**Background**

Cell culture laboratories grow adherent cells under a shallow layer of medium and watch them through a microscope. They need a sterile, single-use 60 mm culture dish with a lid. It is opened with one gloved hand or by a robot, stacked in an incubator at 37 °C, and thrown away after use.

**Goals**

- Flat growth floor of at least 18 cm², flat within 0.2 mm, clear to view through floor and lid, and kept off the bench.
- Water contact angle on the floor below 70°, so that cells attach.
- 6 to 7 mL of medium stands 2.5 to 4 mm deep. With the lid off, 7 mL must not spill at a 15° tilt.
- Gas path of at least 30 mm² wherever the lid sits, with no straight way down for settling dust.
- Dry lid lifts with less than 0.1 N and drops home from 1 mm off centre. Laid upside down on the open dish, it must not jam.
- Twenty filled dishes stand in one stack. No dish slips more than 1 mm on the lid below.

**Constraints**

- Holders, racks and grippers take a base 54 to 65 mm across and 13 to 20 mm high.
- Lid handlers take a lid about 58 mm across and 6 to 10.5 mm high, its bore 1 to 3 mm wider than the base.
- At least 5 mm of wall stays bare below the closed lid for gripping.
- Dish and lid together weigh at most 9 g.
- Storage and use from 4 to 50 °C; the outside may be wiped with 70% ethanol.
- Delivered sterile in bags of twenty.
- 20 million dishes a year.
- The maker is a plastics moulder. Its tools hold at most eight cavities and run at about 7 s a shot. It has no surface-treatment or sterilising plant.

# The design

**What the dish has to carry and hold**

The loads are small. Dish and medium weigh about 14 g, or 0.14 N, so the lowest lid in a stack of twenty carries 19 × 0.14 = 2.7 N. I design for 3 N. The harder demands are optical and geometrical: a clean flat floor, a lid that never closes off the air, and a stack that stays put without touching the viewing areas.

The material comes first, because the mass limit depends on it. Glass is clear and wettable, but at about 2.5 g/cm³ the same walls would weigh some 17 g. Polypropylene is too hazy for microscopy. Medical crystal polystyrene is clear, flows well and distorts only from about 64 °C, well above the 50 °C asked. It can't be autoclaved and acetone attacks it, which a single-use dish can accept. Its bare surface has a contact angle of about 93°, so the floor needs a treatment after moulding.

**Fitting the diameters together**

The lid handlers fix the outside at about 58 mm, so I work inwards. A 0.8 mm skirt leaves a bore of 56.1 mm at the ceiling, opening to 56.4 mm above the bevel at its edge. A base of 54.8 mm at the rim leaves 0.7 mm a side there, and it suits the holders.

An 18 cm² floor needs a flat 47.9 mm across, so wall, draft and corner may take about 3.5 mm a side. I use 1.7 mm: 0.9 mm of wall, 0.4 mm for 2° of draft and 0.4 mm for the inside corner. The flat is then 51.4 mm across, or 20.8 cm². Walls of 1.2 mm would also fit, but would bring the pair to about 9.7 g. At 0.9 mm it weighs 7.3 g.

The holders want at least 13 mm of height, and I take 13.3 mm. That leaves 11.7 mm above the floor. Seven millilitres stands 3.3 mm deep and reaches the rim at about 20° of tilt, so no taller wall is needed.

**A lid that can't seal**

A snap-on or close-fitting lid stays put, but it needs more than 0.1 N to open and can shut off the air. A plain loose lid lying flat on the rim also closes the path. A filter would be a third piece. I choose a loose lid held up on three small lugs, since three points can't rock.

Thirty square millimetres around a rim of about 168 mm needs a slit of at least 0.18 mm. I make it 0.3 mm, which gives about 50 mm². The skirt overlaps the wall by 4.8 mm, so air has to climb inside it and cross the rim, and settling dust has no way down.

Each lug has two parts. A radial pad lands on the rim and reaches 1 mm inside it, so it still lands when the lid sits off centre. A tapered leg runs down the skirt and takes up part of the gap, leaving 0.35 mm of play towards a leg. Between two legs the lid can move nearly 0.7 mm. The leg's axis lies 0.15 mm inside the skirt, so its tip fades into the wall and has no ledge to catch the rim.

Without a bevel, the flat edges of skirt and rim would meet at 1.0 mm off centre, exactly the limit. A bevel 0.5 mm wide and 0.8 mm high moves that to 1.5 mm. A bead 0.2 mm proud runs round the outside of the edge.

The lid is 6 mm high, the least the handlers take. A 10.5 mm lid would come down to 4 mm above the bench and leave too little wall to grip.

**Stacking around the view**

A smooth base on a smooth lid would slide and scratch both windows. I put three arc-shaped feet under the base and three matching ribs on the lid, near the edge. The feet drop inside the ribs. They are 0.7 mm high against 0.5 mm, so the feet alone carry the stack. With both drafted 10°, the gap is 0.42 mm a side. Full rings would locate as well, but they could trap air and cling when wet, so each arc spans about 90° and leaves a 30° opening.

The lid ribs have a centre radius of 25.9 mm. An upturned lid then lies in the mouth with almost 0.3 mm of clearance a side. The lugs sit under the middles of the ribs.

**Moulding it by the million**

Both pieces are injection moulded. Eight cavities at 7 s a shot make 20 million pieces in about 4,900 hours, so one tool for each piece is enough. Neither has an undercut or needs a slide. Ribs and feet are 0.7 mm wide, thinner than the 0.9 mm walls behind them, to limit sink marks in the clear faces.

A gate in the middle of the floor would fill evenly but leave its mark in the view. I gate the base on the side, just under the rim. There the trimmed stub could catch the lid's legs as the lid turns, so the outside has a flat 0.2 mm deep at the rim that runs out 7.6 mm down the wall. A stub of up to 0.1 mm stays inside the rim's circle. The lid is gated on its bead, clear of the top.

The lowest 3 mm of the base wall is frosted by the cavity for grip. That band leans about 3°, more than the polished wall, so the texture releases. Its edge steps in 0.05 mm, and the wall behind it is still 0.8 mm thick.

**From press to bag**

There are no bought parts. Outside firms do the surface treatment and the sterilising.

1. Mould both pieces and trim the gates.
2. Treat the base floors with oxygen plasma, 30 Pa for 20 s. It leaves the sizes alone.
3. Stand the base mouth up and lower the lid until its lugs rest on the rim.
4. Stack twenty and seal the bag.
5. Gamma sterilise in the closed case at 15 to 25 kGy.

**Check against the brief**

- **Holders and handlers:** met but for two sizes. The base is 54.8 × 13.3 mm, and its clear bare wall is over the 54 mm asked. The frosted band is only 53.8 to 54.0 mm across, and only 4.8 mm of wall stays bare above it, so base and lid must both grow by about 0.3 mm across. The lid is 58 mm over the skirt, 58.4 mm over the bead, and 6 mm high, or 6.5 mm over the ribs. The 6 mm sits right on the handlers' limit, with nothing left for tolerance, so the skirt must grow by a few tenths and the height is to be measured on moulded lids. Its bore is 1.3 to 1.6 mm wider than the base, and 2.6 mm at the bevelled mouth.
- **Growth floor:** met, 20.8 cm² flat. The feet shade part of its edge, and the fully clear circle is about 18.7 cm².
- **Clear of the bench:** met, by 0.7 mm.
- **Flatness within 0.2 mm:** to be tested on moulded parts.
- **Contact angle:** to be tested. Lots are accepted at 50 to 65°.
- **Medium:** met, 2.8 to 3.3 mm deep, spilling at about 20°, against 2.5 to 4 mm and 15°.
- **Gas path:** met on a single dish, about 50 mm² centred and roughly 40 mm² with the skirt pushed against the rim. The skirt bars the straight way down for dust. How far the lowest lid of a full stack sags towards the rim is to be tested. Off centre, an average of about 0.08 mm uses up the spare 10 mm²; beyond that the pads must be higher.
- **Lid:** met. It weighs 0.032 N and drops home from 1 mm off centre. Upside down, it lies loose. Lift-off with condensate on the rim is to be tested.
- **Stack strength:** met by calculation for short loads. Where a pad crosses the gate flat, 1 N on 0.59 × 0.3 mm gives 5.6 MPa. A leaning stack loads the pads unevenly, but even 2 N there gives only 11 MPa. In the skirt, 1 N in the middle of a 56 mm span gives 14 N·mm; over 0.8 × 5.1²/6 = 3.5 mm³ that is 4 MPa. Polystyrene takes around 40 MPa briefly; its creep strength at 37 °C has yet to be set against these stresses.
- **Slip on the lid below:** met, under 0.5 mm of the 1 mm allowed. The lid's own play adds to this, so each level can wander about 1.2 mm and a tall stack can lean. Whether twenty stand is therefore open. If all shift one way, the load on the lowest lid sits 0.5 + 9 × 1.2 = 11 mm off centre, and its pads hold it only to 27/2 = 13.5 mm. A shelf 1° out of level uses up the rest, so the play at feet and legs must be cut, and how steadily twenty dishes stand is to be tested.
- **Bare wall:** met, about 7 mm above the rounded heel for the 5 mm asked.
- **Mass:** met, 7.3 g of at most 9 g.
- **Temperature:** met, 50 °C against the material's 64 °C limit.
- **Ethanol wiping:** to be tested for crazing.
- **Delivery:** bags of twenty, met; sterility to be tested lot by lot.
- **Volume:** met, with one eight-cavity tool for each piece.

design.py (build123d, millimetres) builds the pieces and their assembly, and ends with product, the parts list, where each made piece names the folder of its shop programs. Its other words: bodies: what moves as one, the first standing still; joints: a tree, each at 0 in the pose drawn; loose: taken away before the rest moves; stops: copies that meet at the end of a range; order: each copy with the way it comes from, and how far; show: about six seconds of the product at work; carries: the load of its use; yearly: how many are made in a year; spec: the ratings, loads, sizes and flows of such a product; turn: leaves its place by turning.

FILE: design.py
"""Tissue culture dish, 60 x 15: a clear polystyrene base and a loose, vented lid."""
from math import radians, tan

from build123d import *


WALL = 0.9  # floor, base wall and lid top
INSIDE_R = 0.4  # inside corners
LIP_R = 0.2  # edges of rim and skirt

# Base, to the standard "dish 60"
BASE_D = 54.8
BASE_H = 13.3
BASE_DRAFT = 2
HEEL_R = 0.8
BAND_H = 3  # frosted grip band at the foot of the wall
BAND_STEP = 0.05  # edge of the frosting
BAND_DRAFT = 3
GATE_FLAT = 0.2  # sinks the gate's stub inside the rim's circle, on which the lid's legs run
GATE_FLAT_DRAFT = 0.5
GATE_BLEND_R = 5

# Lid, to the standard "dish 60 lid"
LID_D = 58  # over the skirt
LID_H = 6
SKIRT = 0.8
LID_DRAFT = 1.5
SHOULDER_R = 0.6
BEAD = 0.2  # round the outside of the skirt's edge
BEAD_H = 1
LEAD_IN = 0.5  # bevel inside the skirt's edge
LEAD_IN_H = 0.8
SPOT_D = 2  # half-round pad under the top, on the gate's side
SPOT_H = 0.1  # stays 0.2 clear of the rim

# Stacking ribs: the base's feet drop inside the ribs of the lid below
RIBS = 3  # on each piece
RIB_ARC = 88
RIB_W = 0.7
RIB_DRAFT = 10
RIB_EDGE_R = 0.2
RIB_ROOT_R = 0.2
LID_RIB_R = 25.9
LID_RIB_H = 0.5
FOOT_H = 0.7  # higher than the lid's ribs, so the feet alone carry a stack
STACK_PLAY = 0.3  # a side
FOOT_R = LID_RIB_R - RIB_W - STACK_PLAY

# Lugs, one under each lid rib: the pad lands on the rim, the tapered leg centres the lid
LUG_ANGLE = 30
LUG_L = 2.6
LUG_W = 0.7
VENT = 0.3  # slit between rim and lid
LEG_H = 2
LEG_D = 1.2
LEG_TIP_D = 0.1
LEG_SUNK = 0.15  # its axis lies in the skirt, so the tip runs out as a lead-in

FLOOR_Z = FOOT_H + WALL
CEILING_Z = LID_H - WALL
LID_Z = BASE_H + VENT - CEILING_Z
GATE_Y = BASE_D / 2 - GATE_FLAT
LIFT = 20

# The band takes its frosting from the cavity
FROSTING = {"faces": "grip band", "z": [FOOT_H, FOOT_H + BAND_H], "finish": "spark eroded, VDI 3400 no. 30", "ra": 3.2}
# Cells attach only to a wettable floor, and the dish is sold sterile; neither treatment changes a size
PLASMA = {"operation": "vacuum plasma", "face": "growth floor", "gas": "oxygen", "pascals": 30, "seconds": 20,
          "water_contact_angle": [50, 65]}
PACKING = [{"operation": "close, stack and seal in a peel bag", "dishes": 20},
           {"operation": "gamma sterilise in the closed case", "kGy": [15, 25]}]


def lean(height, angle):
    return height * tan(radians(angle))


def base_r(z):
    return BASE_D / 2 - lean(BASE_H - z, BASE_DRAFT)


def lid_r(z):
    return LID_D / 2 - lean(z, LID_DRAFT)


def add_ribs(part, plane, radius, height, angle):
    """Drafted arcs with round ends on the flat face in plane; the first is centred on angle."""
    with BuildSketch(plane) as arcs:
        for i in range(RIBS):
            with BuildLine(mode=Mode.PRIVATE):
                arc = CenterArc((0, 0), radius, angle + i * 360 / RIBS - RIB_ARC / 2, RIB_ARC)
            SlotArc(arc, RIB_W)
    extrude(arcs.sketch, amount=height, taper=RIB_DRAFT)
    fillet(part.faces().filter_by(plane).group_by(Axis(plane.origin, plane.z_dir))[-1].edges(), RIB_EDGE_R)
    face = part.faces().sort_by_distance(plane.origin)[0]
    fillet(face.inner_wires().edges(), RIB_ROOT_R)


def make_base():
    band_z = FOOT_H + BAND_H
    band = [(base_r(band_z) - BAND_STEP, band_z - 2 * BAND_STEP), (base_r(band_z), band_z)]
    heel = (band[0][0] - lean(BAND_H, BAND_DRAFT), FOOT_H)
    rim = [(base_r(BASE_H), BASE_H), (base_r(BASE_H) - WALL, BASE_H)]
    corner = (base_r(FLOOR_Z) - WALL, FLOOR_Z)
    with BuildPart() as base:
        with BuildSketch(Plane.XZ) as section:
            Polygon((0, FOOT_H), heel, *band, *rim, corner, (0, FLOOR_Z), align=None)
            for point, radius in (heel, HEEL_R), (corner, INSIDE_R):
                fillet(section.vertices().sort_by_distance(point)[0], radius)
        revolve(axis=Axis.Z)
        # Gate flat, which runs out down the wall
        split(bisect_by=Plane((0, GATE_Y, BASE_H), z_dir=(0, -1, lean(1, GATE_FLAT_DRAFT))))
        fillet(base.edges().filter_by(GeomType.HYPERBOLA), GATE_BLEND_R)
        # Rim
        fillet(base.faces().sort_by(Axis.Z)[-1].edges(), LIP_R)
        add_ribs(base, Plane((0, 0, FOOT_H), x_dir=(1, 0, 0), z_dir=(0, 0, -1)), FOOT_R, FOOT_H, 0)
    return base.part


def make_lid():
    ceiling = Plane.XY.offset(CEILING_Z)
    ceiling_r = lid_r(CEILING_Z) - SKIRT
    shoulder = (lid_r(LID_H), LID_H)
    lead_in = [(lid_r(LEAD_IN_H) - SKIRT, LEAD_IN_H), (lid_r(0) - SKIRT + LEAD_IN, 0)]
    bead = [(lid_r(0) + BEAD, 0), (lid_r(BEAD_H) + BEAD, BEAD_H), (lid_r(BEAD_H + BEAD), BEAD_H + BEAD)]
    corner = (ceiling_r, CEILING_Z)
    with BuildPart() as lid:
        with BuildSketch(Plane.XZ) as section:
            Polygon((0, CEILING_Z), corner, *lead_in, *bead, shoulder, (0, LID_H), align=None)
            for point, radius in (shoulder, SHOULDER_R), (corner, INSIDE_R), *zip(bead, [LIP_R] * 3):
                fillet(section.vertices().sort_by_distance(point)[0], radius)
        revolve(axis=Axis.Z)
        add_ribs(lid, Plane.XY.offset(LID_H), LID_RIB_R, LID_RIB_H, LUG_ANGLE)
        # Lug pads
        with BuildSketch(ceiling):
            with PolarLocations(ceiling_r - LUG_L / 2 + LUG_W / 2, RIBS, LUG_ANGLE):
                SlotOverall(LUG_L + LUG_W, LUG_W)
        extrude(amount=-VENT, taper=RIB_DRAFT)
        # Lug legs
        with Locations(ceiling), PolarLocations(ceiling_r + LEG_SUNK, RIBS, LUG_ANGLE):
            Cone(LEG_TIP_D / 2, LEG_D / 2, LEG_H, align=(Align.CENTER, Align.CENTER, Align.MAX))
        # Half-round pad
        with BuildSketch(ceiling):
            with Locations((0, ceiling_r - INSIDE_R)):
                Circle(SPOT_D / 2)
        extrude(amount=-SPOT_H, taper=RIB_DRAFT)
    return lid.part


if __name__ == "__main__":
    assembly = Compound(children=[
        Location((0, 0, 0)) * make_base(),  # Base-1
        Location((0, 0, LID_Z)) * make_lid(),  # Lid-1
    ])

LID_N = 0.032  # weight of the lid
DISH_N = 0.071  # of the empty dish
FULL_N = 0.14  # of the dish with 7 mL of medium
TILT = [[0, 0.052], [4.5, 0.046], [9, 0.039], [13.5, 0.035]]  # rise and force at the grip, to 15 degrees; 7 mL spills at 20
TURN_NMM = 0.4  # the lugs sliding on the rim
SKIRT_GRIP = [lid_r(LID_H / 2), 0, LID_Z + LID_H / 2]
WALL_GRIP = [base_r(LID_Z / 2), 0, LID_Z / 2]

product = {
    "name": "Tissue culture dish 60 x 15 mm",
    "yearly": 20_000_000,
    "pieces": {
        "Base": {"folder": "base", "material": "PS medical", "finish": "clear", "texture": FROSTING, "treatment": PLASMA},
        "Lid": {"folder": "lid", "material": "PS medical", "finish": "clear"},
    },
    "bodies": {"base": ["Base-1"], "lid": ["Lid-1"]},
    "joints": [{"name": "lid", "type": "turn-slide", "on": "base", "moves": "lid", "at": [0, 0, BASE_H], "axis": [0, 0, 1],
                "range": {"slide": [0, LIFT], "turn": [-180, 180]}, "loose": True}],
    "stops": [{"joint": "lid.slide", "at": 0, "between": ["Lid-1", "Base-1"]}],
    "order": [{"put": ["Base-1"]}, {"put": ["Lid-1"], "from": [0, 0, 1], "travel": LIFT}],
    "show": [
        {"move": {"lid.slide": LIFT}, "seconds": 1.5},
        {"move": {"lid.turn": 120}, "seconds": 1.5},
        {"move": {"lid.slide": 0}, "seconds": 1.5},
        {"move": {"lid.turn": 0}, "seconds": 1.5},
    ],
    "carries": [{"on": ["Lid-1"], "newtons": 3}],  # a stack of twenty filled dishes
    "spec": {
        "size": [LID_D + 2 * BEAD, LID_D + 2 * BEAD, LID_Z + LID_H + LID_RIB_H],
        "grams": 7.3,
        "mates": [["Base-1", "dish 60"], ["Lid-1", "dish 60 lid"]],
        "wetted": ["Base-1", "Lid-1"],
        "meets": ["water", "ethanol"],
        "packing": PACKING,  # single use, never autoclaved
        "range_c": [4, 50],
        "acts": [
            {"act": "take dish off stack", "mate": "dish 60 lid", "from": 0, "to": 2, "grip": "Base-1", "at": WALL_GRIP,
             "curve": [[0, DISH_N], [2, DISH_N]], "source": "worked"},
            {"act": "lift lid", "joint": "lid.slide", "from": 0, "to": LIFT, "grip": "Lid-1", "at": SKIRT_GRIP, "hold": "Base-1",
             "curve": [[0, LID_N], [LIFT, LID_N]], "source": "worked"},
            {"act": "tilt to pipette", "mate": "bench", "from": 0, "to": TILT[-1][0], "grip": "Base-1", "at": WALL_GRIP,
             "curve": TILT, "source": "worked"},
            {"act": "replace lid", "joint": "lid.slide", "from": LIFT, "to": 0, "grip": "Lid-1", "at": SKIRT_GRIP, "hold": "Base-1",
             "curve": [[LIFT, -LID_N], [0, -LID_N]], "source": "worked"},
            {"act": "turn lid", "joint": "lid.turn", "from": 0, "to": 120, "grip": "Lid-1", "at": SKIRT_GRIP, "hold": "Base-1",
             "by": [["Lid-1", "Base-1"]], "curve": [[0, TURN_NMM], [120, TURN_NMM]], "source": "worked"},
            {"act": "set dish on stack", "mate": "dish 60 lid", "from": 2, "to": 0, "grip": "Base-1", "at": WALL_GRIP,
             "curve": [[2, -FULL_N], [0, -FULL_N]], "source": "worked"},
        ],
    },
}
